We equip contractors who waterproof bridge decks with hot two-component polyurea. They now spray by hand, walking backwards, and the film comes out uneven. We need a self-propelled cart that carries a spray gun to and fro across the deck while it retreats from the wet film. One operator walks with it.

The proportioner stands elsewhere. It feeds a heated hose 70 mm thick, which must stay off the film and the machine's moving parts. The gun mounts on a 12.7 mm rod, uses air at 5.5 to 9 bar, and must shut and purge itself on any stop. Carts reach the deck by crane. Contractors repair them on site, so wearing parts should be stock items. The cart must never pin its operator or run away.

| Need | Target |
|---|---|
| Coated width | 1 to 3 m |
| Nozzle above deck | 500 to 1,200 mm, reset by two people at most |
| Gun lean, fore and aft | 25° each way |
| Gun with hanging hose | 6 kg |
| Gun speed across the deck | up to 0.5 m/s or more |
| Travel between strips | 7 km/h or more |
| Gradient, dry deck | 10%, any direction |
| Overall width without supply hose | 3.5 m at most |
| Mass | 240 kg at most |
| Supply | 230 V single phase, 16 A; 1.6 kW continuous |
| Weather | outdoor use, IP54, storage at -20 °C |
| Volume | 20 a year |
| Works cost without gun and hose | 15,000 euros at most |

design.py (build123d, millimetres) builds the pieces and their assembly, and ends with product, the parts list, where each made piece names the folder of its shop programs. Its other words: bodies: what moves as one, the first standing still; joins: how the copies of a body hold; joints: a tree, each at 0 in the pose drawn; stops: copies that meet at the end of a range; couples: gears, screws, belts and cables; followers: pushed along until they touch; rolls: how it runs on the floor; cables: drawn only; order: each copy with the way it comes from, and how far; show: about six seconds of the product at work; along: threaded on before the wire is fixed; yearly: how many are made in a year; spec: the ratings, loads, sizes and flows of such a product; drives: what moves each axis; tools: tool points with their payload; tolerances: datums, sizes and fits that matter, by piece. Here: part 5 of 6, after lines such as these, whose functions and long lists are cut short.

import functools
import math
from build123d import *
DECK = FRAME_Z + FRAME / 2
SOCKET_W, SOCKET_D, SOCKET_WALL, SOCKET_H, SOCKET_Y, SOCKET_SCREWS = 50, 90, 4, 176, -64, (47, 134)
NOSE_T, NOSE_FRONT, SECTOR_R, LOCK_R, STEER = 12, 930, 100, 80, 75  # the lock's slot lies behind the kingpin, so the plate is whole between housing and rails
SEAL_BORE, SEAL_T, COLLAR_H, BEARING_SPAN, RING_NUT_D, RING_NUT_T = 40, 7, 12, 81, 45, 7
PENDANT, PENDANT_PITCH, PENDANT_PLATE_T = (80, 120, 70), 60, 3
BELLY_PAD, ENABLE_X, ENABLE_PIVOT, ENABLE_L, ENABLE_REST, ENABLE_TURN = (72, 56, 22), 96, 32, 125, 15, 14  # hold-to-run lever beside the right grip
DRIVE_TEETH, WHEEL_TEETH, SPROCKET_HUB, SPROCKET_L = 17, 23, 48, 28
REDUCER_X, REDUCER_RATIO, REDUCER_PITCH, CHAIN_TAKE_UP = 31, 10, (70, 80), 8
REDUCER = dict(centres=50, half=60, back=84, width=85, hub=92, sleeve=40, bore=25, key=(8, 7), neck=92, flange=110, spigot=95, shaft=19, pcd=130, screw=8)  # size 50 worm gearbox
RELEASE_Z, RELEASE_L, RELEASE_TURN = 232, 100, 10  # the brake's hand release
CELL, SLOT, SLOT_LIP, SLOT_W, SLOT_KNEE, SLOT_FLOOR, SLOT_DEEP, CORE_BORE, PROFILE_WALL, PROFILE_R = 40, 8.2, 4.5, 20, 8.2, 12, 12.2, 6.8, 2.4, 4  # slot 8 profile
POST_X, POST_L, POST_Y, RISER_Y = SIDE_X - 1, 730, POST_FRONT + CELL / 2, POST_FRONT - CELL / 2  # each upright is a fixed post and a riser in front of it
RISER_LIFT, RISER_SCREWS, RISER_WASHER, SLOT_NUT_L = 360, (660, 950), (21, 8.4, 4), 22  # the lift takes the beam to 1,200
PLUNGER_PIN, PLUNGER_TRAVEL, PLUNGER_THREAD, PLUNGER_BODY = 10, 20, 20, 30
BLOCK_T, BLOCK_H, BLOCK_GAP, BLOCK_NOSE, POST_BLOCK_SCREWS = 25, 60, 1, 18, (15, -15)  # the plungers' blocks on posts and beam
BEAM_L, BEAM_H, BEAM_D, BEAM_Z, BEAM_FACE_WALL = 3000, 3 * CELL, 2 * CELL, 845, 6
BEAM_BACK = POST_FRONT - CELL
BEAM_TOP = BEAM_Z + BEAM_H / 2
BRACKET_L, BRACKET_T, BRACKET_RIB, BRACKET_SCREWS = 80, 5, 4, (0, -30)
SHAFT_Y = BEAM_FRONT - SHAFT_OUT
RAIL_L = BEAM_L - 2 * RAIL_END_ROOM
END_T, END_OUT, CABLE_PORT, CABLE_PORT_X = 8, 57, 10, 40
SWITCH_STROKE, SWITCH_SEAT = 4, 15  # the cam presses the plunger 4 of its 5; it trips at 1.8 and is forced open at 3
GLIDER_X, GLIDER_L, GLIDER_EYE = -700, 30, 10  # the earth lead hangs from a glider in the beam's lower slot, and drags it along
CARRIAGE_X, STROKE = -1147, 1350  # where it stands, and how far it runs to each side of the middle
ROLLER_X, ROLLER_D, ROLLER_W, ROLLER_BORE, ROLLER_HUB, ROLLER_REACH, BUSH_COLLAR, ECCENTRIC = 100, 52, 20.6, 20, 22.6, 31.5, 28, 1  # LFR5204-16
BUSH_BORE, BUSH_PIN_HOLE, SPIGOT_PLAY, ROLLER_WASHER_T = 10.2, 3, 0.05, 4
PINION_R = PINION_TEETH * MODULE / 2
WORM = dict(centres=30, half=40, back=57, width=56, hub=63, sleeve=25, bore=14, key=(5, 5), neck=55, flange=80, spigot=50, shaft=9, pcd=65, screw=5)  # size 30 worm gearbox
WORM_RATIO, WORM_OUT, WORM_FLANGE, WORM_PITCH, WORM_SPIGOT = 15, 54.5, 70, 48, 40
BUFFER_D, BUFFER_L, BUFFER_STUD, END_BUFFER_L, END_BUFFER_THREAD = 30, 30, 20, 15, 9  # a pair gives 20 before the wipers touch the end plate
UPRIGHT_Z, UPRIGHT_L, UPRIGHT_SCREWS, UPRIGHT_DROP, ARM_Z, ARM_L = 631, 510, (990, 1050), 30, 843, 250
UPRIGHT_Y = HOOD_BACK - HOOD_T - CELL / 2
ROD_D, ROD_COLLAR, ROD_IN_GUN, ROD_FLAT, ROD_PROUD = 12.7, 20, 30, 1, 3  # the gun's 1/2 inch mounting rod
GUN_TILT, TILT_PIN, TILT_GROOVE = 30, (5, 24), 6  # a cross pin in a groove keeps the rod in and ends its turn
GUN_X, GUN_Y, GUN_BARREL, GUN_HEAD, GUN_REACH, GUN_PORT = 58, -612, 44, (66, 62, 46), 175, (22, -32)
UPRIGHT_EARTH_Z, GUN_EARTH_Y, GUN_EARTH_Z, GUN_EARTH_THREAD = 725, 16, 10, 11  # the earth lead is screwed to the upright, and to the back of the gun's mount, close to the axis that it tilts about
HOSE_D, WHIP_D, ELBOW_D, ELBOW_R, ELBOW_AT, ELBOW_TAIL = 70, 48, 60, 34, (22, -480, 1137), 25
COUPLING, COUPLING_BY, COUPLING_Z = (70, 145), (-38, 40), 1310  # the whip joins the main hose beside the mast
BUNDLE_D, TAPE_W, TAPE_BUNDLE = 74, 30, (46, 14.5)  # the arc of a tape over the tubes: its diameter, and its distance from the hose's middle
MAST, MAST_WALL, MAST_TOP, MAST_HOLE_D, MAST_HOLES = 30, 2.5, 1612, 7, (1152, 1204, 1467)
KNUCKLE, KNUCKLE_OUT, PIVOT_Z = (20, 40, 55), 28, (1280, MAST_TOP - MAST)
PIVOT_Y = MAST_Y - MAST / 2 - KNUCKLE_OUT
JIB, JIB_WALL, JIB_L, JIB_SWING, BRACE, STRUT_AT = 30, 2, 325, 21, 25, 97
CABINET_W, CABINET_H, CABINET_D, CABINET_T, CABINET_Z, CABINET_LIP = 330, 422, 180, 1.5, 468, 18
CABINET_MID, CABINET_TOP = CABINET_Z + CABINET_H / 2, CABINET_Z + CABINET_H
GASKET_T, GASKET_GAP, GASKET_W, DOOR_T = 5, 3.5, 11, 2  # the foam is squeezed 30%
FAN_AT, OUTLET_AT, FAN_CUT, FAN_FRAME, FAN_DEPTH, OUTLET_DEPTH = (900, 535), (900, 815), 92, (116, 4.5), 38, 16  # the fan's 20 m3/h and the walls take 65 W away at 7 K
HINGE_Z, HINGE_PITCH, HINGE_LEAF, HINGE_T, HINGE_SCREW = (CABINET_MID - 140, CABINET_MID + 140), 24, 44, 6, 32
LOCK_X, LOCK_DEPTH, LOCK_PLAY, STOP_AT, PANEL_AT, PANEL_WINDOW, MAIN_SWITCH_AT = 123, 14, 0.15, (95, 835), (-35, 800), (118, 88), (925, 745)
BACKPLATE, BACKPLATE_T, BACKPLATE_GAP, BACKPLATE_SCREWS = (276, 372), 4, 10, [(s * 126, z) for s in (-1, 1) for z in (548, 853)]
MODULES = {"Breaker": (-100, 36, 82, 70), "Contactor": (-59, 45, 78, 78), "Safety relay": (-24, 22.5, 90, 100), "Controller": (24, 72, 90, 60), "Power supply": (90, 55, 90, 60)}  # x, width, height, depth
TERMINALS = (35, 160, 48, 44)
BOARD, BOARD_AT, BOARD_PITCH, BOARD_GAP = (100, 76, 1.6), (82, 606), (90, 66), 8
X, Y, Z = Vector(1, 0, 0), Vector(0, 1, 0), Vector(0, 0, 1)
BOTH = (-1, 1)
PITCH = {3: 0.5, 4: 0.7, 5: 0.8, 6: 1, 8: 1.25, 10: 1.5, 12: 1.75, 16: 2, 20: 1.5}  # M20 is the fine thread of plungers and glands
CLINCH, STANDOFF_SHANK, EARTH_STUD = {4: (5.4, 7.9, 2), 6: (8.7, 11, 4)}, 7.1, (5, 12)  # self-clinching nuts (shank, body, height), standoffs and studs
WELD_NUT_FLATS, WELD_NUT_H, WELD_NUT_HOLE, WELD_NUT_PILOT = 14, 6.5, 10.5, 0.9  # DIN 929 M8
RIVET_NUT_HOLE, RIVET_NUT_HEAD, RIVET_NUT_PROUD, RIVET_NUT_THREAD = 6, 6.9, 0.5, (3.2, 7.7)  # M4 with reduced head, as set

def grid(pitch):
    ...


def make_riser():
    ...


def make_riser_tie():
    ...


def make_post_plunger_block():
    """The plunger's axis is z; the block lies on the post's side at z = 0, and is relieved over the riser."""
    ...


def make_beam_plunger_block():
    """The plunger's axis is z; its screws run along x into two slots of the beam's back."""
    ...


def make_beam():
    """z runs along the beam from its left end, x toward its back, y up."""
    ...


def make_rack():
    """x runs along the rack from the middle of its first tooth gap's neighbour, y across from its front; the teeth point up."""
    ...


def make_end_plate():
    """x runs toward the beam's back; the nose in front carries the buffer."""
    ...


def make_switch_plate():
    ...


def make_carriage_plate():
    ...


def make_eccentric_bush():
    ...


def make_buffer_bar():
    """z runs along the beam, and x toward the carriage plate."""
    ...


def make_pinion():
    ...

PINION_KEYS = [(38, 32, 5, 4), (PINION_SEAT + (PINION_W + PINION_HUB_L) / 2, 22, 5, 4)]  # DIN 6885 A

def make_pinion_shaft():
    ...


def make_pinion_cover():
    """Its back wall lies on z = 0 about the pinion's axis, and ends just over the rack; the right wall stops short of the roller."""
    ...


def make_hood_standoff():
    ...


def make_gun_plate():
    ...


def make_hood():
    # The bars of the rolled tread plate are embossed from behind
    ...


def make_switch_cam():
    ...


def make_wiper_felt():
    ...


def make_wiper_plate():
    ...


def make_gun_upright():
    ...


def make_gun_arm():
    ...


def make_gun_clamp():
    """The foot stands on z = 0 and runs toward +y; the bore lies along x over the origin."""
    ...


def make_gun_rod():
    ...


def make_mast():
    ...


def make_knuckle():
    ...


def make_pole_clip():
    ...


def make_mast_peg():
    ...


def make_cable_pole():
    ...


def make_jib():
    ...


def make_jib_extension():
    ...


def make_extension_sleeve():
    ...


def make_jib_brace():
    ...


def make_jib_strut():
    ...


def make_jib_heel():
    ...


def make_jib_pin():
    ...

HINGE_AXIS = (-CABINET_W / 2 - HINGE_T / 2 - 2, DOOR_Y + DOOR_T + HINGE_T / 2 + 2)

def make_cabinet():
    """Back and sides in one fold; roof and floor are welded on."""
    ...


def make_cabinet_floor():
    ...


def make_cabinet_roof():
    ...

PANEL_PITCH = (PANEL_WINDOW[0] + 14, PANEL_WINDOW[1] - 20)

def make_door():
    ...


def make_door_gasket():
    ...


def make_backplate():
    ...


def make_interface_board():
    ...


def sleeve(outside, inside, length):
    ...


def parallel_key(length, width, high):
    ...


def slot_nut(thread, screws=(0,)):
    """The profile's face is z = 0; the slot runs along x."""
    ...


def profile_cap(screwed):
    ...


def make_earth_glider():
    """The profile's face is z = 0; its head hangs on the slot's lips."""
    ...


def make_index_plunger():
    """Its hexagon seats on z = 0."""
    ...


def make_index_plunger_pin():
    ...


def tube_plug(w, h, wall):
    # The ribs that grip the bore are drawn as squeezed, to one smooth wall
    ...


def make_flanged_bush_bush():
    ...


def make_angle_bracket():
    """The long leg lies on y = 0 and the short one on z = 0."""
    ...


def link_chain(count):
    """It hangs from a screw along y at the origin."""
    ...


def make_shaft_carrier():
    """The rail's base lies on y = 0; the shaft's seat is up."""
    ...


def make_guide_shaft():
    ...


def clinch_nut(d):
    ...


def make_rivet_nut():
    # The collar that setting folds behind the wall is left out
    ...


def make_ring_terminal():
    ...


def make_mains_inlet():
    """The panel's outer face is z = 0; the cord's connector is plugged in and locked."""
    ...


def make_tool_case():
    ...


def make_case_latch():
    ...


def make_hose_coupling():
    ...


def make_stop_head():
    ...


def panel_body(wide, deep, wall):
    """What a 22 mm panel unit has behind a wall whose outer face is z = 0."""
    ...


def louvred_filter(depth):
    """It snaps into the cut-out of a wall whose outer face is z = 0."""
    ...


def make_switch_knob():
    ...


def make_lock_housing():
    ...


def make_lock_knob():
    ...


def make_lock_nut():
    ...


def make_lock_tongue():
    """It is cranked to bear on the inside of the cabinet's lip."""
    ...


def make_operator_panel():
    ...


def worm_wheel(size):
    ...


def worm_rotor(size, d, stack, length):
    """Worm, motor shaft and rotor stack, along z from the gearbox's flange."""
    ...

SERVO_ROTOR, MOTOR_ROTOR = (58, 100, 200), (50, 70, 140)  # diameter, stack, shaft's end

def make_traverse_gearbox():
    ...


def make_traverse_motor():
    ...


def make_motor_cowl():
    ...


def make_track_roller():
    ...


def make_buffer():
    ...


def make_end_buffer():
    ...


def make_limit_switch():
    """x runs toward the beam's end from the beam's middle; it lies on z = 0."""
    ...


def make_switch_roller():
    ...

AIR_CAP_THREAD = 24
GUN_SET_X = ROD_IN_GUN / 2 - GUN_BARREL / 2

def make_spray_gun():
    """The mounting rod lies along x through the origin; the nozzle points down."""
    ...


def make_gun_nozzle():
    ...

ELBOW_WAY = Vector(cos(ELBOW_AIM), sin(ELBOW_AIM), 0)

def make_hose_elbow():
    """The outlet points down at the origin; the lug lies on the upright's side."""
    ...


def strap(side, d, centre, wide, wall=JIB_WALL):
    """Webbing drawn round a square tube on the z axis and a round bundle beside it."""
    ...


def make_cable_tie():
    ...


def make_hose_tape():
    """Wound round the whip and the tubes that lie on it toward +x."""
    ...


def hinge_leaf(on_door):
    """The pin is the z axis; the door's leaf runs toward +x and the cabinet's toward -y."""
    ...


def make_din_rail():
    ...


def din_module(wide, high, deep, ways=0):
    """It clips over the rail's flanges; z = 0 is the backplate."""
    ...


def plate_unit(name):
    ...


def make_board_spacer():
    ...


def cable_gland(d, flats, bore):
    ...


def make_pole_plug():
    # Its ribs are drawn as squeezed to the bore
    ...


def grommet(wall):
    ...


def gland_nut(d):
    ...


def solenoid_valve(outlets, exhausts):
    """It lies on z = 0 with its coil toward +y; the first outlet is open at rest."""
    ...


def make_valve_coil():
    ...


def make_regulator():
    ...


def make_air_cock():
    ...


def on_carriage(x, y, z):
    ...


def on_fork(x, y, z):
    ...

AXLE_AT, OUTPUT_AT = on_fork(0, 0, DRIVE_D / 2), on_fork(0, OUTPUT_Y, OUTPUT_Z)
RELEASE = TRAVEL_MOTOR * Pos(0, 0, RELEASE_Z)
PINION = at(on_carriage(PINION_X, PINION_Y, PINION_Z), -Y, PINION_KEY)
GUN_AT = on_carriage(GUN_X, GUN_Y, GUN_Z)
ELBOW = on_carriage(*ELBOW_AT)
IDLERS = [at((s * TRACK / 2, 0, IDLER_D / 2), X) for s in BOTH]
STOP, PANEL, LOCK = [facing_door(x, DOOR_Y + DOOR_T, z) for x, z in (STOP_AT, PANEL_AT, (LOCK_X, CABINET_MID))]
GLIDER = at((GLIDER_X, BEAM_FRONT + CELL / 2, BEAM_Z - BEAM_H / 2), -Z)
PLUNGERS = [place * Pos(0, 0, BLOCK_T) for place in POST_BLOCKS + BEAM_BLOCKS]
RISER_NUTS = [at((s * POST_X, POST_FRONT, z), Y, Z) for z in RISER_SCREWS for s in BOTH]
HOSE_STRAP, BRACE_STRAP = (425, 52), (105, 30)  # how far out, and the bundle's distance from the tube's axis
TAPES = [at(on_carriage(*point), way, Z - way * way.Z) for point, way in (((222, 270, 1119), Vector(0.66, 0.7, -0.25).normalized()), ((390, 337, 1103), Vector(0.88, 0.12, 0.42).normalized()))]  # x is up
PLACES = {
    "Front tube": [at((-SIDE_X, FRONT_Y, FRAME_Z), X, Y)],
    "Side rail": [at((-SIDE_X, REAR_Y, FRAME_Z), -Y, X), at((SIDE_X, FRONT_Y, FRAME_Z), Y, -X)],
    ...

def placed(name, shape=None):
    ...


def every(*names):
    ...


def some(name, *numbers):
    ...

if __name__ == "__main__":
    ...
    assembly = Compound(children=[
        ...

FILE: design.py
        *placed("Socket washer", sleeve(16, 8.4, 1.6)),  # Socket washer
        *placed("Socket screw"),  # Socket screw
        *placed("Post cap", profile_cap(False)),  # Post cap
        *placed("Post plunger block", make_post_plunger_block()),  # Post plunger block
        *placed("Post block nut", slot_nut(8, POST_BLOCK_SCREWS)),  # Post block nut
        *placed("Post block screw"),  # Post block screw
        *placed("Index plunger", make_index_plunger()),  # Index plunger
        *placed("Index plunger pin", make_index_plunger_pin()),  # Index plunger pin
        *placed("Riser", make_riser()),  # Riser
        *placed("Riser stop", slot_nut(8)),  # Riser stop
        *placed("Riser stop screw, thread lock"),  # Riser stop screw, thread lock
        *placed("Riser cap", profile_cap(True)),  # Riser cap
        *placed("Riser cap screw, thread lock"),  # Riser cap screw, thread lock
        *placed("Riser nut", slot_nut(8)),  # Riser nut
        *placed("Riser washer", sleeve(*RISER_WASHER)),  # Riser washer
        *placed("Riser screw"),  # Riser screw
        *placed("Riser tie", make_riser_tie()),  # Riser tie
        *placed("Tie washer", sleeve(*RISER_WASHER)),  # Tie washer
        *placed("Tie screw, thread lock"),  # Tie screw, thread lock
        *placed("Beam", make_beam()),  # Beam
        *placed("Beam bracket", make_angle_bracket()),  # Beam bracket
        *placed("Height nut", slot_nut(8, BRACKET_SCREWS)),  # Height nut
        *placed("Height screw"),  # Height screw
        *placed("Beam nut", slot_nut(8)),  # Beam nut
        *placed("Beam screw"),  # Beam screw
        *placed("Beam plunger block", make_beam_plunger_block()),  # Beam plunger block
        *placed("Beam block nut", slot_nut(8)),  # Beam block nut
        *placed("Beam block screw"),  # Beam block screw
        *placed("Shaft carrier", make_shaft_carrier()),  # Shaft carrier
        *placed("Guide shaft", make_guide_shaft()),  # Guide shaft
        *placed("Carrier screw, thread lock"),  # Carrier screw, thread lock
        *placed("Rack", make_rack()),  # Rack
        *placed("Rack nut", slot_nut(5)),  # Rack nut
        *placed("Rack screw, thread lock"),  # Rack screw, thread lock
        *placed("End plate", make_end_plate()),  # End plate
        *placed("End screw, thread lock"),  # End screw, thread lock
        *placed("End grommet", grommet(END_T)),  # End grommet
        *placed("End buffer", make_end_buffer()),  # End buffer
        *placed("End buffer screw, thread lock"),  # End buffer screw, thread lock
        *placed("Earth glider", make_earth_glider()),  # Earth glider
        *placed("Beam grommet", grommet(PROFILE_WALL)),  # Beam grommet
        *placed("Switch plate", make_switch_plate()),  # Switch plate
        *placed("Limit switch", make_limit_switch()),  # Limit switch
        *placed("Limit switch roller", make_switch_roller()),  # Limit switch roller
        *placed("Switch nut", slot_nut(5)),  # Switch nut
        *placed("Switch screw"),  # Switch screw
        *placed("Carriage plate", make_carriage_plate()),  # Carriage plate
        *placed("Eccentric bush", make_eccentric_bush()),  # Eccentric bush
        *placed("Track roller", make_track_roller()),  # Track roller
        *placed("Track roller inner ring", sleeve(29.9, ROLLER_BORE, ROLLER_HUB)),  # Track roller inner ring
        *placed("Roller washer", sleeve(25, 10.5, ROLLER_WASHER_T)),  # Roller washer
        *placed("Roller bolt"),  # Roller bolt
        *placed("Roller nut"),  # Roller nut
        *placed("Traverse gearbox", make_traverse_gearbox()),  # Traverse gearbox
        *placed("Traverse motor", make_traverse_motor()),  # Traverse motor
        *placed("Traverse motor cowl", make_motor_cowl()),  # Traverse motor cowl
        *placed("Traverse rotor", worm_rotor(WORM, *MOTOR_ROTOR)),  # Traverse rotor
        *placed("Traverse worm wheel", worm_wheel(WORM)),  # Traverse worm wheel
        *placed("Flange screw, thread lock"),  # Flange screw, thread lock
        *placed("Pinion", make_pinion()),  # Pinion
        *placed("Pinion shaft", make_pinion_shaft()),  # Pinion shaft
        *placed("Worm wheel key", parallel_key(PINION_KEYS[0][1], 5, 5)),  # Worm wheel key
        *placed("Pinion key", parallel_key(PINION_KEYS[1][1], 5, 5)),  # Pinion key
        *placed("Pinion shaft washer", sleeve(22, 5.3, 2.5)),  # Pinion shaft washer
        *placed("Pinion shaft screw, thread lock"),  # Pinion shaft screw, thread lock
        *placed("Pinion cover", make_pinion_cover()),  # Pinion cover
        *placed("Cover screw, thread lock"),  # Cover screw, thread lock
        *placed("Switch cam", make_switch_cam()),  # Switch cam
        *placed("Cam screw, thread lock"),  # Cam screw, thread lock
        *placed("Wiper felt", make_wiper_felt()),  # Wiper felt
        *placed("Wiper plate", make_wiper_plate()),  # Wiper plate
        *placed("Wiper screw, thread lock"),  # Wiper screw, thread lock
        *placed("Buffer bar", make_buffer_bar()),  # Buffer bar
        *placed("Bar screw, thread lock"),  # Bar screw, thread lock
        *placed("Buffer", make_buffer()),  # Buffer
        *placed("Hood standoff", make_hood_standoff()),  # Hood standoff
        *placed("Standoff screw, thread lock"),  # Standoff screw, thread lock
        *placed("Gun plate", make_gun_plate()),  # Gun plate
        *placed("Hood", make_hood()),  # Hood
        *placed("Hood screw"),  # Hood screw
        *placed("Upright nut", slot_nut(8)),  # Upright nut
        *placed("Upright screw"),  # Upright screw
        *placed("Gun upright", make_gun_upright()),  # Gun upright
        *placed("Stop nut", slot_nut(8)),  # Stop nut
        *placed("Stop screw, thread lock"),  # Stop screw, thread lock
        *placed("Gun arm", make_gun_arm()),  # Gun arm
        *placed("Arm bracket", make_angle_bracket()),  # Arm bracket
        *placed("Arm nut", slot_nut(8)),  # Arm nut
        *placed("Arm screw"),  # Arm screw
        *placed("Gun clamp", make_gun_clamp()),  # Gun clamp
        *placed("Clamp nut", slot_nut(8)),  # Clamp nut
        *placed("Clamp screw"),  # Clamp screw
        *placed("Pinch screw"),  # Pinch screw
        *placed("Gun rod", make_gun_rod()),  # Gun rod
        *placed("Tilt pin", sleeve(TILT_PIN[0], 3, TILT_PIN[1])),  # Tilt pin
        *placed("Spray gun", make_spray_gun()),  # Spray gun
        *placed("Spray gun nozzle", make_gun_nozzle()),  # Spray gun nozzle
        *placed("Hose elbow", make_hose_elbow()),  # Hose elbow
        *placed("Elbow nut", slot_nut(8)),  # Elbow nut
        *placed("Elbow screw"),  # Elbow screw
        *placed("Mast", make_mast()),  # Mast
        *placed("Mast screw"),  # Mast screw
        *placed("Mast plug", tube_plug(MAST, MAST, MAST_WALL)),  # Mast plug
        *placed("Knuckle", make_knuckle()),  # Knuckle
        *placed("Jib bush", make_flanged_bush_bush()),  # Jib bush
        *placed("Pole clip", make_pole_clip()),  # Pole clip
        *placed("Mast peg", make_mast_peg()),  # Mast peg
        *placed("Cable pole", make_cable_pole()),  # Cable pole
        *placed("Pole plug", make_pole_plug()),  # Pole plug
        *placed("Pole screw"),  # Pole screw
        *placed("Jib", make_jib()),  # Jib
        *placed("Jib extension", make_jib_extension()),  # Jib extension
        *placed("Jib brace", make_jib_brace()),  # Jib brace
        *placed("Jib strut", make_jib_strut()),  # Jib strut
        *placed("Jib heel", make_jib_heel()),  # Jib heel
        *placed("Jib pin", make_jib_pin()),  # Jib pin
        *placed("Jib plug", tube_plug(JIB, JIB, JIB_WALL)),  # Jib plug
        *placed("Extension sleeve", make_extension_sleeve()),  # Extension sleeve
        *placed("Extension bolt"),  # Extension bolt
        *placed("Extension nut"),  # Extension nut
        *placed("Jib nut", make_rivet_nut()),  # Jib nut
        *placed("Jib chain", link_chain(7)),  # Jib chain
        *placed("Hose strap", strap(JIB, BUNDLE_D, (0, -HOSE_STRAP[1]), 40)),  # Hose strap
        *placed("Brace strap", strap(BRACE, 34, (0, -BRACE_STRAP[1]), 36)),  # Brace strap
        *placed("Cable tie", make_cable_tie()),  # Cable tie
        *placed("Cabinet", make_cabinet()),  # Cabinet
        *placed("Cabinet floor", make_cabinet_floor()),  # Cabinet floor
        *placed("Cabinet roof", make_cabinet_roof()),  # Cabinet roof
        *placed("Cabinet screw"),  # Cabinet screw
        *placed("Cabinet nut", clinch_nut(6)),  # Cabinet nut
        *placed("Hinge nut", clinch_nut(4)),  # Hinge nut
        *placed("Roof nut", clinch_nut(4)),  # Roof nut
        *placed("Earth stud", sleeve(EARTH_STUD[0], 0, EARTH_STUD[1])),  # Earth stud
        *placed("Earth terminal", make_ring_terminal()),  # Earth terminal
        *placed("Earth nut"),  # Earth nut
        *placed("Bond terminal", make_ring_terminal()),  # Bond terminal
        *placed("Bond screw, thread lock"),  # Bond screw, thread lock
        *placed("Slot earth nut", slot_nut(5)),  # Slot earth nut
        *placed("Contact washer", sleeve(16, 5.3, 1)),  # Contact washer
        *placed("Slot earth terminal", make_ring_terminal()),  # Slot earth terminal
        *placed("Slot earth screw, thread lock"),  # Slot earth screw, thread lock
        *placed("Door", make_door()),  # Door
        *placed("Door gasket", make_door_gasket()),  # Door gasket
        *placed("Cabinet hinge leaf", hinge_leaf(False)),  # Cabinet hinge leaf
        *placed("Door hinge leaf", hinge_leaf(True)),  # Door hinge leaf
        *placed("Cabinet hinge screw"),  # Cabinet hinge screw
        *placed("Door hinge screw, thread lock"),  # Door hinge screw, thread lock
        *placed("Door lock", make_lock_housing()),  # Door lock
        *placed("Door lock tongue", make_lock_tongue()),  # Door lock tongue
        *placed("Door lock knob", make_lock_knob()),  # Door lock knob
        *placed("Door lock nut", make_lock_nut()),  # Door lock nut
        *placed("Tongue screw"),  # Tongue screw
        *placed("Stop button", make_stop_head()),  # Stop button
        *placed("Stop button contacts", panel_body(36, 48, DOOR_T)),  # Stop button contacts
        *placed("Operator panel", make_operator_panel()),  # Operator panel
        *placed("Panel screw"),  # Panel screw
        *placed("Main switch knob", make_switch_knob()),  # Main switch knob
        *placed("Filter fan", louvred_filter(FAN_DEPTH)),  # Filter fan
        *placed("Outlet filter", louvred_filter(OUTLET_DEPTH)),  # Outlet filter
        *placed("Main switch", panel_body(44, 50, CABINET_T)),  # Main switch
        *placed("Backplate standoff", sleeve(STANDOFF_SHANK, 5, BACKPLATE_GAP)),  # Backplate standoff
        *placed("Backplate", make_backplate()),  # Backplate
        *placed("Backplate screw"),  # Backplate screw
        *placed("DIN rail", make_din_rail()),  # DIN rail
        *placed("DIN screw"),  # DIN screw
        *placed("Breaker", din_module(*MODULES["Breaker"][1:])),  # Breaker
        *placed("Contactor", din_module(*MODULES["Contactor"][1:])),  # Contactor
        *placed("Safety relay", din_module(*MODULES["Safety relay"][1:])),  # Safety relay
        *placed("Controller", din_module(*MODULES["Controller"][1:])),  # Controller
        *placed("Power supply", din_module(*MODULES["Power supply"][1:])),  # Power supply
        *placed("Terminal strip", din_module(*TERMINALS[1:], 20)),  # Terminal strip
        *placed("Servo drive", plate_unit("Servo drive")),  # Servo drive
        *placed("Inverter", plate_unit("Inverter")),  # Inverter
        *placed("Mains filter", plate_unit("Mains filter")),  # Mains filter
        *placed("Unit screw"),  # Unit screw
        *placed("Board spacer", make_board_spacer()),  # Board spacer
        *placed("Interface board", make_interface_board()),  # Interface board
        *placed("Board screw"),  # Board screw
        *placed("Cable gland", cable_gland(16, 19, 10)),  # Cable gland

        *placed("Gland nut", gland_nut(16)),  # Gland nut
        *placed("Motor gland", cable_gland(20, 24, 13)),  # Motor gland
        *placed("Motor gland nut", gland_nut(20)),  # Motor gland nut
        *placed("Gun valve", solenoid_valve((2, 26), (-20, 20))),  # Gun valve
        *placed("Gun valve coil", make_valve_coil()),  # Gun valve coil
        *placed("Air valve", solenoid_valve((2,), (-20,))),  # Air valve
        *placed("Air valve coil", make_valve_coil()),  # Air valve coil
        *placed("Valve screw"),  # Valve screw
        *placed("Air regulator", make_regulator()),  # Air regulator
        *placed("Regulator screw, thread lock"),  # Regulator screw, thread lock
        *placed("Air cock", make_air_cock()),  # Air cock
        *placed("Air cock screw"),  # Air cock screw
        *placed("Hose coupling", make_hose_coupling()),  # Hose coupling
        *placed("Mast strap", strap(MAST, COUPLING[0], COUPLING_BY, 50, MAST_WALL)),  # Mast strap
        *placed("Hose tape", make_hose_tape()),  # Hose tape
        *placed("Tool case", make_tool_case()),  # Tool case
        *placed("Tool case latch", make_case_latch()),  # Tool case latch
        *placed("Mains inlet", make_mains_inlet()),  # Mains inlet
        *placed("Inlet nut", gland_nut(16)),  # Inlet nut
    ])


# ======== The product
STEEL, CREAM, GREY = "mild steel S235", "#b4b09c paint", "#55565a paint"
MADE = {
    (STEEL, CREAM): ["Front tube", "Side rail", "Side tie", "Main rail", "Mast tie", "Axle tube", "Outrigger", "Castor plate", "Gusset", "Left socket", "Right socket", "Eye boss", "Hose lug", "Nose plate", "Left stand post", "Right stand post", "Stay", "Mast socket", "Pointer block", "Mast", "Knuckle", "Pole clip", "Mast peg", "Jib", "Jib extension", "Jib brace", "Jib strut", "Jib heel", "Jib pin"],
    (STEEL, GREY): ["Fork leg", "Fork crown", "Fork cheek", "Tiller foot", "Tiller", "Handlebar", "Pendant plate", "Chain guard", "Guard plate", "Drive hub", "Pinion cover"],
    ("structural steel S355", GREY): ["Kingpin"],
    (STEEL, "zinc steel"): ["Head housing", "Idler axle", "Drive axle", "Side spacer", "Hub spacer", "Eccentric bush", "Lock post", "Extension sleeve", "Backplate"],
    ("steel C45", "zinc steel"): ["Output shaft", "Pinion shaft", "Pinion"],
    ("steel C45", "dark grey steel"): ["Rack"],
    ("aluminium 6063-T6", "aluminium"): ["Post", "Riser", "Beam", "Gun upright", "Gun arm", "Cable pole"],
    ("aluminium 6061-T6", "aluminium"): ["Carriage plate", "Hood standoff", "Gun plate", "Gun clamp", "Switch cam", "Buffer bar", "Riser tie", "Post plunger block", "Beam plunger block"],
    ("structural steel S355", CREAM): ["Pointer"],
    ("aluminium 5052-H32", CREAM): ["Tray"],
    ("aluminium 5052-H32", "#a39e95 aluminium"): ["Hood"],
    ("aluminium 5052-H32", "#2b2b2d paint"): ["End plate"],
    ("aluminium 5052-H32", "#7a1c20 paint"): ["Switch plate"],
    ("stainless steel 304", "stainless steel"): ["Gun rod", "Wiper plate"],
    ("felt", "grey felt"): ["Wiper felt"],
    ("steel DC01", "#c4c4bd paint"): ["Cabinet", "Cabinet floor", "Cabinet roof", "Door"],
    ("foam", "black foam"): ["Door gasket"],
    ("FR4", "green"): ["Interface board"],
}


def thread(d, start, end, male=False, pitch=None):
    return {"male": male, "d": d, "pitch": pitch or PITCH[d], "from": list(start), "to": list(end)}


def bought(name, material, finish, grams, *threads, **more):
    return {"bought": name, "material": material, "finish": finish, "grams": grams, **({"threads": list(threads)} if threads else {}), **more}


def bought_slot_nut(d, screws=(0,)):
    size = f"{len(screws)} x M{d}, {max(screws) - min(screws) + SLOT_NUT_L:g} long"
    return bought(f"T-slot nut with spring ball, slot 8, {size}, zinc-plated", "mild steel", "zinc steel", 13 * len(screws), *[thread(d, (x, 0, 1.2 - SLOT_LIP), (x, 0, -6.4 - SLOT_LIP)) for x in screws])


WHEEL = "pneumatic wheel 2.50-4, 4-ply, with grey block tread, 220 x 65, two bearings 6204, 135 kg at 3.5 bar"
DRIVE_WHEEL = "hub-fitting drive wheel 200 x 40, polyurethane cast on an iron disc, bore 54 with six holes, 500 kg"
TRAVEL_UNIT = "servo motor 230 V 1.2 kW 3000 rpm 3.8 N m with encoder and spring-applied brake 8 N m with self-returning hand release, on worm gearbox size 50, 10:1, sealed, IP65"
TRAVERSE_UNIT = "induction motor IEC 56, 230 V 180 W 2800 rpm 0.61 N m with encoder and spring-applied brake 2 N m 24 V 11 W, on worm gearbox size 30, 15:1, sealed, IP55"
ROLLER = "profiled track roller LFR5204-16, double-row ball bearing, sealed, 20 x 52 x 22.6"
RAIL = f"supported round rail SBR16 x {RAIL_L}, hardened chromed shaft screwed to its carrier, base drilled 6.1 to order"
PLUNGER = "spring index plunger M20 x 1.5, pin 10, travel 20, with T handle, stainless"
ENABLE_UNIT = "three-position enabling switch with sprung lever, 2 channels, 24 V 1 A, clamp for 22 mm bar, IP65"
CASE = "blow-moulded tool case 310 x 80 x 250"
LEVER = "adjustable clamping lever M10 x 25, lever 78 mm, zinc"
LIMIT = "limit switch with sprung roller plunger, travel 5, 1 NO + 1 NC, 24 V 3 A, IP67"
GUN = "automatic two-component air-purge spray gun, 242 bar, 94 C, air 5.5 to 9 bar"
STOP_UNIT = "latching emergency stop mushroom button, 22 mm mounting, 24 V 3 A, 2 NC, IP66"
PENDANT_UNIT = "control station IP65, 24 V, with emergency stop 2 NC, belly button, speed knob and direction switch"
PANEL_UNIT, MAIN_UNIT, LOCK_UNIT = "operator panel 4.3 inch, 24 V 5 W, IP65", "main switch 2-pole 230 V 20 A, 22 mm mounting, IP65", "quarter-turn cabinet lock 22 mm with T handle 70"
VALVE_UNIT, HINGE_UNIT = "pneumatic solenoid valve 5/2, spring return, 24 V DC 3 W, with push-in fittings and silencers", "cabinet corner hinge 44 mm, zinc, for M4 screws"
AIR_UNIT = "pneumatic solenoid valve 3/2, normally open, 24 V DC 3 W, with push-in fittings and silencer"
BRACKET = bought("angle bracket 40 x 40 x 80 for slot 8 profile, die-cast", "aluminium A380", "#8e8f8d aluminium", 75)
HINGE_OFF = HINGE_T / 2 + 2
BOUGHT = {
    **{name: bought_slot_nut(8) for name in ("Post nut", "Riser nut", "Riser stop", "Beam nut", "Beam block nut", "Upright nut", "Arm nut", "Clamp nut", "Elbow nut", "Stop nut")},
    "Height nut": bought_slot_nut(8, BRACKET_SCREWS), "Post block nut": bought_slot_nut(8, POST_BLOCK_SCREWS),
    **{name: bought_slot_nut(5) for name in ("Rack nut", "Switch nut", "Slot earth nut")},
    "Beam bracket": BRACKET, "Arm bracket": BRACKET,
    "Shaft carrier": bought(RAIL, "aluminium 6063-T6", "aluminium", 2700), "Guide shaft": bought(RAIL, "hardened shaft steel", "chrome", 4735),
    "Index plunger": bought(PLUNGER, "stainless steel 303", "stainless steel", 105, thread(PLUNGER_THREAD, (0, 0, 0), (0, 0, BLOCK_GAP - BLOCK_T), True)),
    "Index plunger pin": bought(PLUNGER, "stainless steel 420", "black paint", 75),
    "Riser cap": bought("steel end cap 40 x 40 for slot 8 profile, with screw hole", "steel", "black paint", 23),
    "Post cap": bought("push-in end cap 40 x 40 for slot 8 profile", "PA6-GF30", "black plastic", 5),
    "Earth glider": bought("cable glider with eye for slot 8", "acetal (POM)", "black plastic", 6),
    "Contact washer": bought("toothed contact washer 5.3 x 16 x 1", "spring steel", "zinc steel", 1.4),
    "Pipe clamp half": bought("half shell of pipe clamp DIN 3015-1, ribbed bore 70", "PP", "#3f6b3a plastic", 65),
    **{name: bought("hexagon weld nut DIN929 M8", "mild steel", CREAM, 5, thread(8, (0, 0, -WELD_NUT_PILOT), (0, 0, WELD_NUT_H))) for name in ("Socket nut", "Mast nut")},
    **{name: bought("blind rivet nut M4, reduced head, steel, as set in a 2 mm wall", "zinc steel", "zinc steel", 1.1, thread(4, *[(0, 0, -z) for z in RIVET_NUT_THREAD])) for name in ("Stand nut", "Jib nut")},
    "Rail plug": bought("ribbed plug for tube 50 x 50 x 5", "polyethylene", "black plastic", 12),
    "Stand plug": bought("ribbed plug for tube 25 x 25 x 2", "polyethylene", "black plastic", 3),
    "Mast plug": bought("ribbed plug for tube 30 x 30 x 2.5", "polyethylene", "#b4b09c plastic", 5),
    "Pole plug": bought("ribbed plug for round tube 20 x 2", "polyethylene", "#9c9ea1 plastic", 2),
    "Jib plug": bought("ribbed plug for tube 30 x 30 x 2", "polyethylene", "black plastic", 5),
    "Eye bolt": bought("eye bolt DIN580 M16, 700 kg, steel C15E", "steel", CREAM, 280, thread(16, (0, 0, 0), (0, 0, -27), True)),
    "Earthing strip": bought("antistatic earthing strip 16 x 3, conductive rubber", "rubber EPDM", "#9c9ea1 rubber", 18),
    "Pointer chain": bought("link chain DIN5685-A 3 x 16, 12 links, zinc-plated", "steel", "dark grey steel", 32),
    "Jib chain": bought("link chain DIN5685-A 3 x 16, 7 links, zinc-plated", "steel", "zinc steel", 19),
    "Idler tyre": bought(WHEEL, "rubber", "#5b5b5d rubber", 750), "Idler rim": bought(WHEEL, STEEL, "grey paint", 780), "Idler bearings": bought(WHEEL, "bearing steel", "steel", 242),
    "Kingpin bearing cup": bought("taper roller bearing 32006, 30 x 55 x 17", "bearing steel 100Cr6", "ground steel", 56),
    "Kingpin bearing cone": bought("taper roller bearing 32006, 30 x 55 x 17", "bearing steel 100Cr6", "ground steel", 114),
    "Kingpin seal": bought("rotary shaft seal 40 x 55 x 7, type A, nbr", "rubber NBR", "black rubber", 12),
    "Kingpin nut": bought("lock nut KM6, M30 x 1.5", "steel", "zinc steel", 43, thread(30, (0, 0, 0), (0, 0, RING_NUT_T), pitch=1.5)),
    "Dust cap": bought("push-on dust cap 72 mm", "rubber EPDM", "black rubber", 16),
    "Lock washer": {"bought": "ISO7089 M10"}, "Gearbox washer": {"bought": "ISO7089 M8"}, "Socket washer": {"bought": "ISO7089 M8"},
    "Steering lock stud": bought(LEVER, "mild steel", "blackened steel", 39.9, thread(10, (0, 0, 0), (0, 0, -25), True)), "Steering lock lever": bought(LEVER, "zinc die casting", "black paint", 101),
    "Grip": bought("handlebar grip 22 x 110", "rubber EPDM", "black rubber", 45),
    "Pendant": bought(PENDANT_UNIT, "PC", "#8f8f8c plastic", 420, *[thread(5, (x, y, 0), (x, y, 12)) for x, y in grid((PENDANT_PITCH, 1.5 * PENDANT_PITCH))[::3]]),
    "Pendant stop button": bought(PENDANT_UNIT, "PA6", "red plastic", 30), "Belly button": bought(PENDANT_UNIT, "PA6", "red plastic", 50),
    "Enabling switch": bought(ENABLE_UNIT, "PA6-GF30", "black plastic", 70), "Enabling lever": bought(ENABLE_UNIT, "PA6-GF30", "yellow plastic", 16),
    "Drive tyre": bought(DRIVE_WHEEL, "polyurethane", "#5e4039 rubber", 290), "Drive disc": bought(DRIVE_WHEEL, "cast iron", "#6b3a30 paint", 3300),
    "Wheel sprocket": bought("plate sprocket 08B-1, 23 teeth, bored 54 with six holes", "steel C45", "dark grey steel", 240),
    "Drive sprocket": bought("sprocket 08B-1, 17 teeth, bore 25, keyway 8", "steel C45", "steel", 370, thread(6, (0, SPROCKET_HUB / 2, 16), (0, REDUCER["bore"] / 2, 16))),
    "Drive chain": bought("roller chain 08B-1, simplex, 72 pitches", "steel", "dark grey steel", 640),
    "Wheel bearing outer ring": {"bought": "BEARING 6004"}, "Wheel bearing inner ring": {"bought": "BEARING 6004"},
    "Travel gearbox": bought(TRAVEL_UNIT, "aluminium", "#23487f paint", 2400, *[thread(8, (-REDUCER["half"], y, z), (16 - REDUCER["half"], y, z)) for z, y in grid(REDUCER_PITCH)]),
    "Travel motor": bought(TRAVEL_UNIT, "aluminium", "#23487f paint", 5800), "Travel rotor": bought(TRAVEL_UNIT, "steel", "steel", 2400), "Travel worm wheel": bought(TRAVEL_UNIT, "steel", "steel", 1100),
    "Brake release": bought(TRAVEL_UNIT, "steel", "zinc steel", 130),
    "Traverse gearbox": bought(TRAVERSE_UNIT, "aluminium", "aluminium", 850, *[thread(6, (x, y, WORM_OUT), (x, y, WORM_OUT - 10)) for x, y in grid((WORM_PITCH, WORM_PITCH))]),
    "Traverse motor": bought(TRAVERSE_UNIT, "aluminium", "#a3242b paint", 2900), "Traverse motor cowl": bought(TRAVERSE_UNIT, "mild steel", "#a3242b paint", 110),
    "Traverse rotor": bought(TRAVERSE_UNIT, "steel", "steel", 1100), "Traverse worm wheel": bought(TRAVERSE_UNIT, "steel", "steel", 300),
    "Output key": bought("parallel key DIN6885 A 8 x 7 x 45, steel C45", "steel C45", "steel", 19), "Sprocket key": bought("parallel key DIN6885 A 8 x 7 x 22, steel C45", "steel C45", "steel", 9),
    "Worm wheel key": bought("parallel key DIN6885 A 5 x 5 x 32, steel C45", "steel C45", "steel", 6), "Pinion key": bought("parallel key DIN6885 A 5 x 5 x 22, steel C45", "steel C45", "steel", 4),
    "Output washer": bought("shaft end washer 8.4 x 36 x 4", "steel", "zinc steel", 30), "Pinion shaft washer": bought("shaft end washer 5.3 x 22 x 2.5", "steel", "zinc steel", 7),
    **{name: bought("heavy washer DIN7349 8.4 x 21 x 4", "steel", "zinc steel", 9) for name in ("Riser washer", "Tie washer")},
    "Roller washer": bought("heavy washer DIN7349 10.5 x 25 x 4, hardened", "steel", "zinc steel", 13),
    "Track roller": bought(ROLLER, "bearing steel 100Cr6", "ground steel", 170), "Track roller inner ring": bought(ROLLER, "bearing steel 100Cr6", "ground steel", 60),
    "Limit switch": bought(LIMIT, "PA6-GF30", "#4f8db3 plastic", 60), "Limit switch roller": bought(LIMIT, "acetal (POM)", "white plastic", 3),
    "Buffer": bought("rubber buffer 30 x 30 with stud M8 x 20", "rubber NBR", "black rubber", 42, thread(8, (0, 0, 0), (0, 0, -BUFFER_STUD), True)),
    "End buffer": bought("rubber buffer 30 x 15 with tapped steel base M8", "rubber NBR", "black rubber", 26, thread(8, (0, 0, 0), (0, 0, END_BUFFER_THREAD))),
    "Spray gun": bought(GUN, "aluminium", "#6f6446 paint", 1750, thread(6, (GUN_SET_X, 0, 18), (GUN_SET_X, 0, ROD_D / 2)), thread(5, (0, GUN_EARTH_Y, GUN_EARTH_Z), (0, GUN_EARTH_Y - GUN_EARTH_THREAD, GUN_EARTH_Z)),
                        thread(AIR_CAP_THREAD, (0, 0, 12 - GUN_REACH), (0, 0, 7 - GUN_REACH), True, 1.5)),
    "Spray gun nozzle": bought("air cap with 1.1 mm mix chamber tip for the spray gun", "stainless steel 304", "black paint", 22, thread(AIR_CAP_THREAD, (0, 0, 12 - GUN_REACH), (0, 0, 6 - GUN_REACH), pitch=1.5)),
    "Tilt pin": bought("slotted spring pin ISO 8752 5 x 24, heavy duty", "stainless spring steel 301", "stainless steel", 2.4),
    "Hose elbow": bought("insulated whip hose junction with mounting lug, 242 bar", "aluminium", "#8b7f5e paint", 600),
    "Hose strap": bought("hook-and-loop hose strap 40 mm", "fabric", "#f26a2e fabric", 15, flexible=True), "Brace strap": bought("hook-and-loop hose strap 36 mm", "fabric", "#f26a2e fabric", 10, flexible=True),
    "Jib bush": bought("flanged plain bush 12 x 14 x 15, flange 20, plastic", "filled pa6 with solid lubricant", "dark grey plastic", 1.12),
    "Cabinet hinge leaf": bought(HINGE_UNIT, "zinc", "black paint", 65),
    "Door hinge leaf": bought(HINGE_UNIT, "zinc", "black paint", 60, *[thread(4, (HINGE_SCREW, -HINGE_OFF, s * HINGE_PITCH / 2), (HINGE_SCREW, HINGE_T - HINGE_OFF, s * HINGE_PITCH / 2)) for s in BOTH]),
    "Door lock": bought(LOCK_UNIT, "zinc", "black paint", 30, thread(22, (0, 0, 0), (0, 0, -LOCK_DEPTH), True, 1.5)),
    "Door lock knob": bought(LOCK_UNIT, "zinc", "black paint", 70, thread(5, (0, 0, -LOCK_DEPTH - 2.5), (0, 0, 7.5 - LOCK_DEPTH))),
    "Door lock nut": bought("thin hexagon nut M22 x 1.5 for a cabinet lock", "steel", "zinc steel", 8, thread(22, (0, 0, 0), (0, 0, 4), pitch=1.5)),
    "Door lock tongue": bought("cranked cam 30 with 8 mm square, for a quarter-turn lock", "steel", "zinc steel", 18),
    "Stop button": bought(STOP_UNIT, "PA6", "red plastic", 25), "Stop button contacts": bought(STOP_UNIT, "PA6", "black plastic", 45),
    "Operator panel": bought(PANEL_UNIT, "PC", "dark grey plastic", 300, *[thread(4, (x, y, 0), (x, y, 7.5)) for x, y in grid(PANEL_PITCH)]),
    "Main switch knob": bought(MAIN_UNIT, "PA6", "dark grey plastic", 30), "Main switch": bought(MAIN_UNIT, "PA6", "grey plastic", 110),
    "Backplate standoff": {"bought": "STANDOFF M5x10"}, "Earth stud": {"bought": "STUD M5x12"},
    "Cabinet nut": {"bought": "CLINCH M6"}, "Hinge nut": {"bought": "CLINCH M4"}, "Roof nut": {"bought": "CLINCH M4"},
    **{name: bought("insulated crimp ring terminal for M5, 2.5 mm2", "copper", "#2f5fb3 plastic", 1) for name in ("Earth terminal", "Bond terminal", "Slot earth terminal")},
    "Filter fan": bought("filter fan 24 V 3 W, 20 m3/h, snap-in, cut-out 92 x 92, IP54", "ABS V0", "#c4c4bd plastic", 190),
    "Outlet filter": bought("outlet filter, snap-in, cut-out 92 x 92, IP54", "ABS V0", "#c4c4bd plastic", 70),
    "Mains inlet": bought("locking mains inlet with cord connector and its cord grip, 230 V 16 A, 2P + E, IP65", "PA6", "#6d6a5e plastic", 45, thread(16, (0, 0, 0), (0, 0, -10), True, 1.5)),
    "Tool case": bought(CASE, "HDPE", "#1d3f7c plastic", 1460, prop=True), "Tool case latch": bought(CASE, "PP", "black plastic", 20, prop=True),
    "Hose coupling": bought("insulated coupling of main hose and whip hose, 242 bar", "aluminium", "#f26a2e paint", 700),
    "Mast strap": bought("hook-and-loop hose strap 50 mm", "fabric", "#f26a2e fabric", 20, flexible=True),
    "Hose tape": bought("cloth tape 30 mm, wound on the hose", "fabric", "#f26a2e fabric", 5, flexible=True),
    "Pointer tape": bought("self-adhesive cloth tape 30 mm, wound on the pointer as a warning", "fabric", "#f26a2e fabric", 4, flexible=True),
    "Cable tie": bought("cable tie 4.8 mm", "PA6", "white plastic", 1, flexible=True),
    "DIN rail": bought("DIN rail TS 35 x 7.5, 264 long", "steel", "zinc steel", 85),
    "Breaker": bought("residual-current circuit breaker with overcurrent trip 230 V 16 A 30 mA, type F, rail clip", "PA6 V0", "light grey plastic", 200),
    "Contactor": bought("contactor 230 V 18 A with mirror contact, coil 24 V, rail clip", "PA6 V0", "grey plastic", 360),
    "Safety relay": bought("two-channel safety relay 24 V, 4 contacts, with manual reset and feedback loop, rail clip", "PA6 V0", "yellow plastic", 190),
    "Controller": bought("programmable controller 24 V, 12 inputs, 8 outputs, RS-485, rail clip", "PC-ABS V0", "dark grey plastic", 260),
    "Power supply": bought("power supply 230 V to 24 V 4 A 96 W, rail clip", "PC-ABS V0", "light grey plastic", 330),
    "Terminal strip": bought("two-tier terminal strip 2 x 20 ways 4 mm2 with earth terminals, rail clip", "PA6 V0", "#b9b9a8 plastic", 260),
    "Servo drive": bought("servo drive 230 V 1.5 kW, 8 A rated, 24 A peak, braking resistor, safe torque off, safely limited speed", "aluminium", "dark grey plastic", 1700),
    "Inverter": bought("frequency inverter 230 V 0.37 kW, 2.4 A, encoder and limit switch inputs, brake relay, safe torque off", "aluminium", "black plastic", 900),
    "Mains filter": bought("mains filter 230 V 16 A", "steel", "zinc steel", 330),
    "Board spacer": bought("hexagon standoff M3 x 8, male and female, brass", "brass", "brass", 2, thread(3, (0, 0, 0), (0, 0, -6), True), thread(3, (0, 0, BOARD_GAP), (0, 0, BOARD_GAP - 6))),
    "Cable gland": bought("dome-top cable gland M16 x 1.5 for 4 to 10 mm, black nylon, IP66", "PA6", "dark grey plastic", 6, thread(16, (0, 0, 0), (0, 0, -8), True, 1.5)),
    "Motor gland": bought("dome-top cable gland M20 x 1.5 for 7 to 13 mm, black nylon, IP66", "PA6", "dark grey plastic", 10, thread(20, (0, 0, 0), (0, 0, -8), True)),
    "Motor gland nut": bought("gland locknut M20 x 1.5, nylon", "PA6", "dark grey plastic", 1.8, thread(20, (0, 0, 0), (0, 0, 5))),
    **{name: bought(f"push-in rubber grommet with barb, 10 mm hole, bore 7, {wall} mm panel", "rubber EPDM", "black rubber", 0.7) for name, wall in (("End grommet", END_T), ("Beam grommet", 2.5))},
    **{name: bought("gland locknut M16 x 1.5, nylon", "PA6", "dark grey plastic", 1.3, thread(16, (0, 0, 0), (0, 0, 5), pitch=1.5)) for name in ("Gland nut", "Inlet nut")},
    "Gun valve": bought(VALVE_UNIT, "aluminium", "aluminium", 150), "Gun valve coil": bought(VALVE_UNIT, "PA6", "black plastic", 83),
    "Air valve": bought(AIR_UNIT, "aluminium", "aluminium", 140), "Air valve coil": bought(AIR_UNIT, "PA6", "black plastic", 83),
    "Air regulator": bought("air filter-regulator G1/4, 0 to 10 bar, with pressure switch 24 V", "aluminium", "black paint", 320),
    "Air cock": bought("ball valve G1/4 with T handle and foot, 16 bar", "brass", "black paint", 140),
}


def pairs(first, second, how):
    a, b = every(first), every(second)
    return [[a[k * len(a) // max(len(a), len(b))], b[k * len(b) // max(len(a), len(b))], how] for k in range(max(len(a), len(b)))]


JOINS = [
    # MIG welds: fillets, and seams at the mitres and round the cabinet
    *[join for a, b in (
        ("Front tube", "Side rail"), ("Side rail", "Side tie"), ("Front tube", "Main rail"), ("Side tie", "Main rail"), ("Mast tie", "Main rail"), ("Axle tube", "Side rail"), ("Axle tube", "Main rail"),
        ("Axle tube", "Outrigger"), ("Outrigger", "Castor plate"), ("Gusset", "Side rail"), ("Gusset", "Outrigger"), ("Left socket", "Front tube"), ("Right socket", "Front tube"), ("Mast nut", "Mast socket"),
        ("Nose plate", "Main rail"), ("Mast socket", "Mast tie"), ("Stay", "Mast socket"), ("Fork crown", "Fork cheek"), ("Fork crown", "Kingpin"), ("Fork crown", "Guard plate"),
        ("Tiller", "Tiller foot"), ("Tiller", "Handlebar"), ("Tiller", "Pendant plate"), ("Mast", "Knuckle"), ("Mast", "Pole clip"), ("Mast", "Mast peg"),
        ("Jib", "Jib brace"), ("Jib", "Jib strut"), ("Jib strut", "Jib brace"), ("Jib heel", "Jib brace"), ("Cabinet", "Cabinet floor"), ("Cabinet", "Cabinet roof")) for join in pairs(a, b, "weld")],
    *[[a, b, "weld"] for a, b in (("Left stand post-1", "Main rail-1"), ("Right stand post-1", "Main rail-2"), ("Left stand post-1", "Stay-1"), ("Right stand post-1", "Stay-2"),
                                  ("Left socket-1", "Side rail-1"), ("Right socket-1", "Side rail-2"), *zip(every("Socket nut"), 2 * ["Left socket-1"] + 2 * ["Right socket-1"]),
                                  *zip(every("Eye boss"), 2 * ["Axle tube-1"] + every("Side tie")), ("Hose lug-1", "Side tie-1"), ("Pointer block-1", "Side tie-2"), ("Jib pin-1", "Jib heel-1"), ("Jib pin-2", "Jib-1"))],
    *[join for a, b in (("Rail plug", "Main rail"), ("Mast plug", "Mast"), ("Pole plug", "Cable pole"), ("Post cap", "Post"), ("Kingpin bearing cup", "Head housing"), ("Kingpin seal", "Head housing"), ("Dust cap", "Head housing"), ("Grip", "Handlebar"),
                        ("Wheel bearing outer ring", "Drive hub"), ("Jib bush", "Knuckle"), ("Backplate standoff", "Cabinet"),
                        ("Cabinet nut", "Cabinet"), ("Hinge nut", "Cabinet"), ("Roof nut", "Cabinet roof"), ("Tilt pin", "Gun rod")) for join in pairs(a, b, "press")],
    *[[a, b, "press"] for a, b in (("Stand plug-1", "Left stand post-1"), ("Stand plug-2", "Right stand post-1"), ("Jib plug-1", "Jib-1"), ("Jib plug-2", "Jib extension-1"), ("Jib plug-3", "Jib extension-1"),
                                   ("Earth stud-1", "Cabinet floor-1"), ("Earth stud-2", "Door-1"))],
    *[[nut, post, "crimp"] for nut, post in zip(every("Stand nut", "Jib nut"), 4 * ["Left stand post-1"] + 2 * ["Right stand post-1"] + ["Jib extension-1"])],  # rivet nuts, upset behind the wall with a mandrel
    *pairs("Filter fan", "Cabinet", "snap"), *pairs("Outlet filter", "Cabinet", "snap"),
    *[[f"{name}-1", "DIN rail-2", "clamp"] for name in MODULES], ["Terminal strip-1", "DIN rail-1", "clamp"], ["Enabling switch-1", "Handlebar-1", "clamp"], ["Door gasket-1", "Door-1", "glue"],
    ["Hose strap-1", "Jib extension-1", "tie"], ["Brace strap-1", "Jib brace-1", "tie"], ["Mast strap-1", "Mast-1", "tie"], ["Mast strap-1", "Hose coupling-1", "tie"],
    ["Cable tie-1", "Jib-1", "tie"], ["Pointer tape-1", "Pointer-1", "glue"], ["Tool case-1", "Tray-1", "rests"],
]

JIB_PIECES = ("Jib", "Jib extension", "Jib brace", "Jib strut", "Jib heel", "Jib pin", "Jib plug", "Extension sleeve", "Extension bolt", "Extension nut", "Jib nut", "Jib chain", "Hose strap", "Brace strap", "Cable tie")
PINS = [f"{side} {holder} pin" for holder in ("post", "beam") for side in ("left", "right")]
BODIES = {
    "frame": ["Front tube-1"],
    "left wheel": ["Idler tyre-1", "Idler rim-1"], "right wheel": ["Idler tyre-2", "Idler rim-2"],
    "fork": every("Fork crown", "Kingpin", "Kingpin bearing cone", "Kingpin nut", "Fork cheek", "Lock post", "Lock washer", "Steering lock stud", "Steering lock lever", "Tiller foot", "Tiller", "Handlebar", "Grip", "Pendant plate",
                  "Pendant", "Pendant stop button", "Belly button", "Enabling switch", "Pendant screw", "Tiller screw", "Wheel bearing inner ring", "Hub spacer", "Side spacer", "Drive axle", "Axle screw, thread lock",
                  "Travel gearbox", "Travel motor", "Gearbox screw, thread lock", "Gearbox washer", "Drive chain", "Chain guard", "Guard plate", "Guard screw, thread lock") + ["Bond terminal-3", "Bond screw, thread lock-2"],
    "drive wheel": every("Drive hub", "Drive tyre", "Drive disc", "Disc screw, thread lock", "Wheel sprocket", "Sprocket screw, thread lock", "Wheel bearing outer ring"),
    "output": every("Travel worm wheel", "Output shaft", "Output key", "Sprocket key", "Output washer", "Output screw, thread lock", "Drive sprocket") + ["Set screw, thread lock-1"],
    "travel rotor": every("Travel rotor"),
    "enabling lever": every("Enabling lever"), "brake release": every("Brake release"),
    "risers": every("Riser", "Riser stop", "Riser stop screw, thread lock", "Riser cap", "Riser cap screw, thread lock", "Riser tie", "Tie washer", "Tie screw, thread lock"),
    **{name: [copy] for name, copy in zip(PINS, every("Index plunger pin"))},
    "beam": every("Beam", "Beam bracket", "Height nut", "Height screw", "Beam nut", "Beam screw", "Shaft carrier", "Guide shaft", "Carrier screw, thread lock", "Rack", "Rack nut", "Rack screw, thread lock",
                  "End plate", "End screw, thread lock", "End grommet", "Beam grommet", "Switch plate", "Limit switch", "Switch nut", "Switch screw",
                  "End buffer", "End buffer screw, thread lock", "Beam plunger block", "Beam block nut", "Beam block screw")
    + some("Index plunger", 3, 4) + ["Slot earth nut-1", "Contact washer-1", "Slot earth screw, thread lock-1"] + some("Slot earth terminal", 1, 2),
    "glider": every("Earth glider"),
    "left switch": ["Limit switch roller-1"], "right switch": ["Limit switch roller-2"],
    "carriage": every("Carriage plate", "Buffer bar", "Bar screw, thread lock", "Eccentric bush", "Track roller inner ring", "Roller washer", "Roller bolt", "Roller nut", "Traverse gearbox", "Traverse motor", "Traverse motor cowl",
                      "Flange screw, thread lock", "Pinion cover", "Cover screw, thread lock", "Switch cam", "Cam screw, thread lock", "Wiper felt", "Wiper plate", "Wiper screw, thread lock", "Buffer", "Hood standoff", "Standoff screw, thread lock", "Gun plate", "Hood", "Hood screw", "Upright nut", "Upright screw"),
    **{f"roller {k}": [f"Track roller-{k}"] for k in range(1, 5)},
    "pinion": every("Traverse worm wheel", "Pinion", "Pinion shaft", "Worm wheel key", "Pinion key", "Pinion shaft washer", "Pinion shaft screw, thread lock") + ["Set screw, thread lock-2"],
    "traverse rotor": every("Traverse rotor"),
    "upright": every("Gun upright", "Stop nut", "Stop screw, thread lock", "Gun arm", "Arm bracket", "Arm nut", "Arm screw", "Gun clamp", "Clamp nut", "Clamp screw", "Pinch screw", "Hose elbow", "Elbow nut", "Elbow screw")
    + ["Slot earth nut-2", "Contact washer-2", "Slot earth screw, thread lock-2"] + some("Slot earth terminal", 3, 4),
    "gun": every("Gun rod", "Tilt pin", "Spray gun", "Spray gun nozzle") + ["Set screw, thread lock-3", "Bond terminal-5", "Bond screw, thread lock-4"],
    "near tape": ["Hose tape-1"], "far tape": ["Hose tape-2"],
    "jib": every(*JIB_PIECES) + ["Chain screw, thread lock-2"],
    "door": every("Door", "Door gasket", "Door hinge leaf", "Door hinge screw, thread lock", "Stop button", "Stop button contacts", "Operator panel", "Panel screw", "Door lock", "Door lock nut")
    + ["Earth stud-2", "Earth terminal-2", "Earth nut-2"],
    "door lock": every("Door lock knob", "Door lock tongue", "Tongue screw"),
}


def joint(name, kind, on, moves, point, axis, limits=None, **more):
    return {"name": name, "type": kind, "on": on, "moves": moves, "at": list(point), "axis": list(axis), **({"range": list(limits)} if limits else {}), **more}


BEAM_DROP = BEAM_Z - BEAM_H / 2 - BRACKET_L - DECK - SOCKET_H  # until the lower brackets stand on the sockets
BEAM_RISE = DECK + POST_L - BEAM_TOP - (BRACKET_L - CELL / 2 + SLOT_NUT_L / 2)  # until the upper nuts meet the caps
GLIDER_RUN = [s * (BEAM_L - GLIDER_L) / 2 - GLIDER_X for s in BOTH]
TRAVERSE_RUN = [s * STROKE - CARRIAGE_X for s in BOTH]
WHIP_INLET = ELBOW + ELBOW_WAY * (ELBOW_R + ELBOW_TAIL) + Z * ELBOW_R
JOINTS = [
    joint("left wheel", "hinge", "frame", "left wheel", IDLERS[0].position, X),
    joint("right wheel", "hinge", "frame", "right wheel", IDLERS[1].position, X),
    joint("steering", "hinge", "frame", "fork", on_fork(0, 0, DECK), Z, (-STEER, STEER), holds_by=["Lock washer-1", "Nose plate-1"]),
    joint("travel", "hinge", "fork", "drive wheel", AXLE_AT, -X),
    joint("output", "hinge", "fork", "output", OUTPUT_AT, -X),
    joint("travel rotor", "hinge", "fork", "travel rotor", PLACES["Travel rotor"][0].position, Z),
    joint("enabling lever", "hinge", "fork", "enabling lever", PLACES["Enabling lever"][0].position, Z, (0, ENABLE_TURN)),
    joint("brake release", "hinge", "fork", "brake release", RELEASE.position, -Y, (0, RELEASE_TURN)),
    # The beam's middle is set from 572 to 855 by its brackets, and on up to 1,215 by the risers: two people slacken the clamps, pull a pin each, and let it drop into the next hole
    joint("lift", "slide", "frame", "risers", RISER_NUTS[0].position, Z, (0, RISER_LIFT), holds_by=["Riser nut-1", "Riser-1"], after=dict.fromkeys(PINS[:2], PLUNGER_TRAVEL)),
    joint("beam height", "slide", "risers", "beam", (-POST_X, BEAM_BACK, BEAM_Z), Z, (-BEAM_DROP, BEAM_RISE), holds_by=["Height nut-1", "Riser-1"], after=dict.fromkeys(PINS[2:], PLUNGER_TRAVEL)),
    *[joint(name, "slide", body, name, place.position, place.z_axis.direction, (0, PLUNGER_TRAVEL)) for name, body, place in zip(PINS, ("frame", "frame", "beam", "beam"), PLUNGERS)],
    joint("glider", "slide", "beam", "glider", GLIDER.position, X, GLIDER_RUN),
    joint("traverse", "slide", "beam", "carriage", on_carriage(0, SHAFT_Y, BEAM_Z), X, TRAVERSE_RUN),
    *[joint(f"roller {k + 1}", "hinge", "carriage", f"roller {k + 1}", place.position, Y) for k, place in enumerate(PLACES["Track roller"])],
    joint("pinion", "hinge", "carriage", "pinion", PINION.position, Y),
    joint("traverse rotor", "hinge", "carriage", "traverse rotor", PLACES["Traverse rotor"][0].position, X),
    *[joint(name, "slide", "beam", name, place.position, Y, (0, SWITCH_STROKE + 1)) for name, place in zip(("left switch", "right switch"), PLACES["Limit switch roller"])],
    joint("gun height", "slide", "carriage", "upright", on_carriage(0, UPRIGHT_Y, UPRIGHT_SCREWS[0]), Z, (-UPRIGHT_DROP, 345), holds_by=["Upright nut-1", "Gun upright-1"], comes_out=True),
    joint("gun angle", "hinge", "upright", "gun", GUN_AT, X, (-GUN_TILT, GUN_TILT), holds_by=["Gun clamp-1", "Gun rod-1"]),
    joint("jib swing", "hinge", "frame", "jib", (0, PIVOT_Y, PIVOT_Z[0]), Z, (-12, 140), lifts_off=True, holds_by="load"),  # the whip drags it along; no stop stands here, and it swings on until it meets the mast
    # The tapes are wound on the whip's free loop, and swing with it
    joint("near tape", "hinge", "upright", "near tape", WHIP_INLET, Z, slack=True),
    joint("far tape", "hinge", "near tape", "far tape", TAPES[0].position, Z, slack=True),
    joint("door lock", "hinge", "door", "door lock", LOCK.position, Y, (0, 90)),
    joint("door", "hinge", "frame", "door", (*HINGE_AXIS, CABINET_MID), Z, (0, 110), after={"door lock": 90}, holds_by="hand"),  # the usual opening; the hinges have no stop and let it go further
]
COUPLES = [
    {"follows": "output", "drive": "travel", "between": ["Drive sprocket-1", "Wheel sprocket-1"], "belt": "Drive chain-1"},
    {"follows": "travel rotor", "drive": "output", "ratio": REDUCER_RATIO, "between": ["Travel rotor-1", "Travel worm wheel-1"], "unit": True},
    {"follows": "pinion", "drive": "traverse", "ratio": math.degrees(1 / PINION_R), "between": ["Pinion-1", "Rack-1"]},
    {"follows": "traverse rotor", "drive": "pinion", "ratio": WORM_RATIO, "between": ["Traverse rotor-1", "Traverse worm wheel-1"], "unit": True},
    *[{"follows": f"roller {k}", "drive": "traverse", "between": [f"Track roller-{k}", f"Guide shaft-{(k + 1) // 2}"], "friction": True} for k in range(1, 5)],
]


def put(way, travel, *names):
    """One step for each name: all copies of a piece, one copy, or a group."""
    return [{"put": every(name) if name in PLACES else [name] if isinstance(name, str) else name, "from": list(way), "travel": travel} for name in map(lambda n: tuple(n) if isinstance(n, list) else n, names)]


def drive_in(travel, *names):
    """Copies that go in along their own z axis; those that share a direction go together."""
    steps = []
    for name in names:
        ways = {}
        for copy in every(name) if name in PLACES else [name]:
            piece, _, k = copy.rpartition("-")
            ways.setdefault(tuple(round(v, 4) + 0 for v in PLACES[piece][int(k) - 1].z_axis.direction), []).append(copy)
        steps += [{"put": copies, "from": list(way), "travel": travel} for way, copies in ways.items()]
    return steps


def through_door(move, *names):
    """Pieces that come in through the cabinet's opening and then make this last move, reversed."""
    clear = [(0, 0, 0)] if not move[1] else [(0, move[1], 0)]
    path = [list(way) for way in (*clear, (move[0], 0, move[2]), (0, CABINET_D + 20, 0)) if any(way)]
    return [{"put": step["put"], "path": path} for step in put(Y, 0, *names)]


def first(*copies):
    return [{"put": list(copies)}]


def group(name, *steps):
    return [{"group": name, "steps": [step for part in steps for step in part]}]


def unit(*names):
    return [f"{name}-1" for name in names]


def idler(k, s):
    legs = some("Fork leg", 2 * k - 1, 2 * k)
    return [*group(f"idler {k}", first(f"Idler tyre-{k}", f"Idler rim-{k}", f"Idler bearings-{k}"), put(X, 100, f"Idler axle-{k}"), put(-X, 60, legs[0]), put(X, 60, legs[1]),
                   drive_in(30, *some("Idler screw, thread lock", 2 * k - 1, 2 * k))), *put(-Z, 30, f"@idler {k}")]
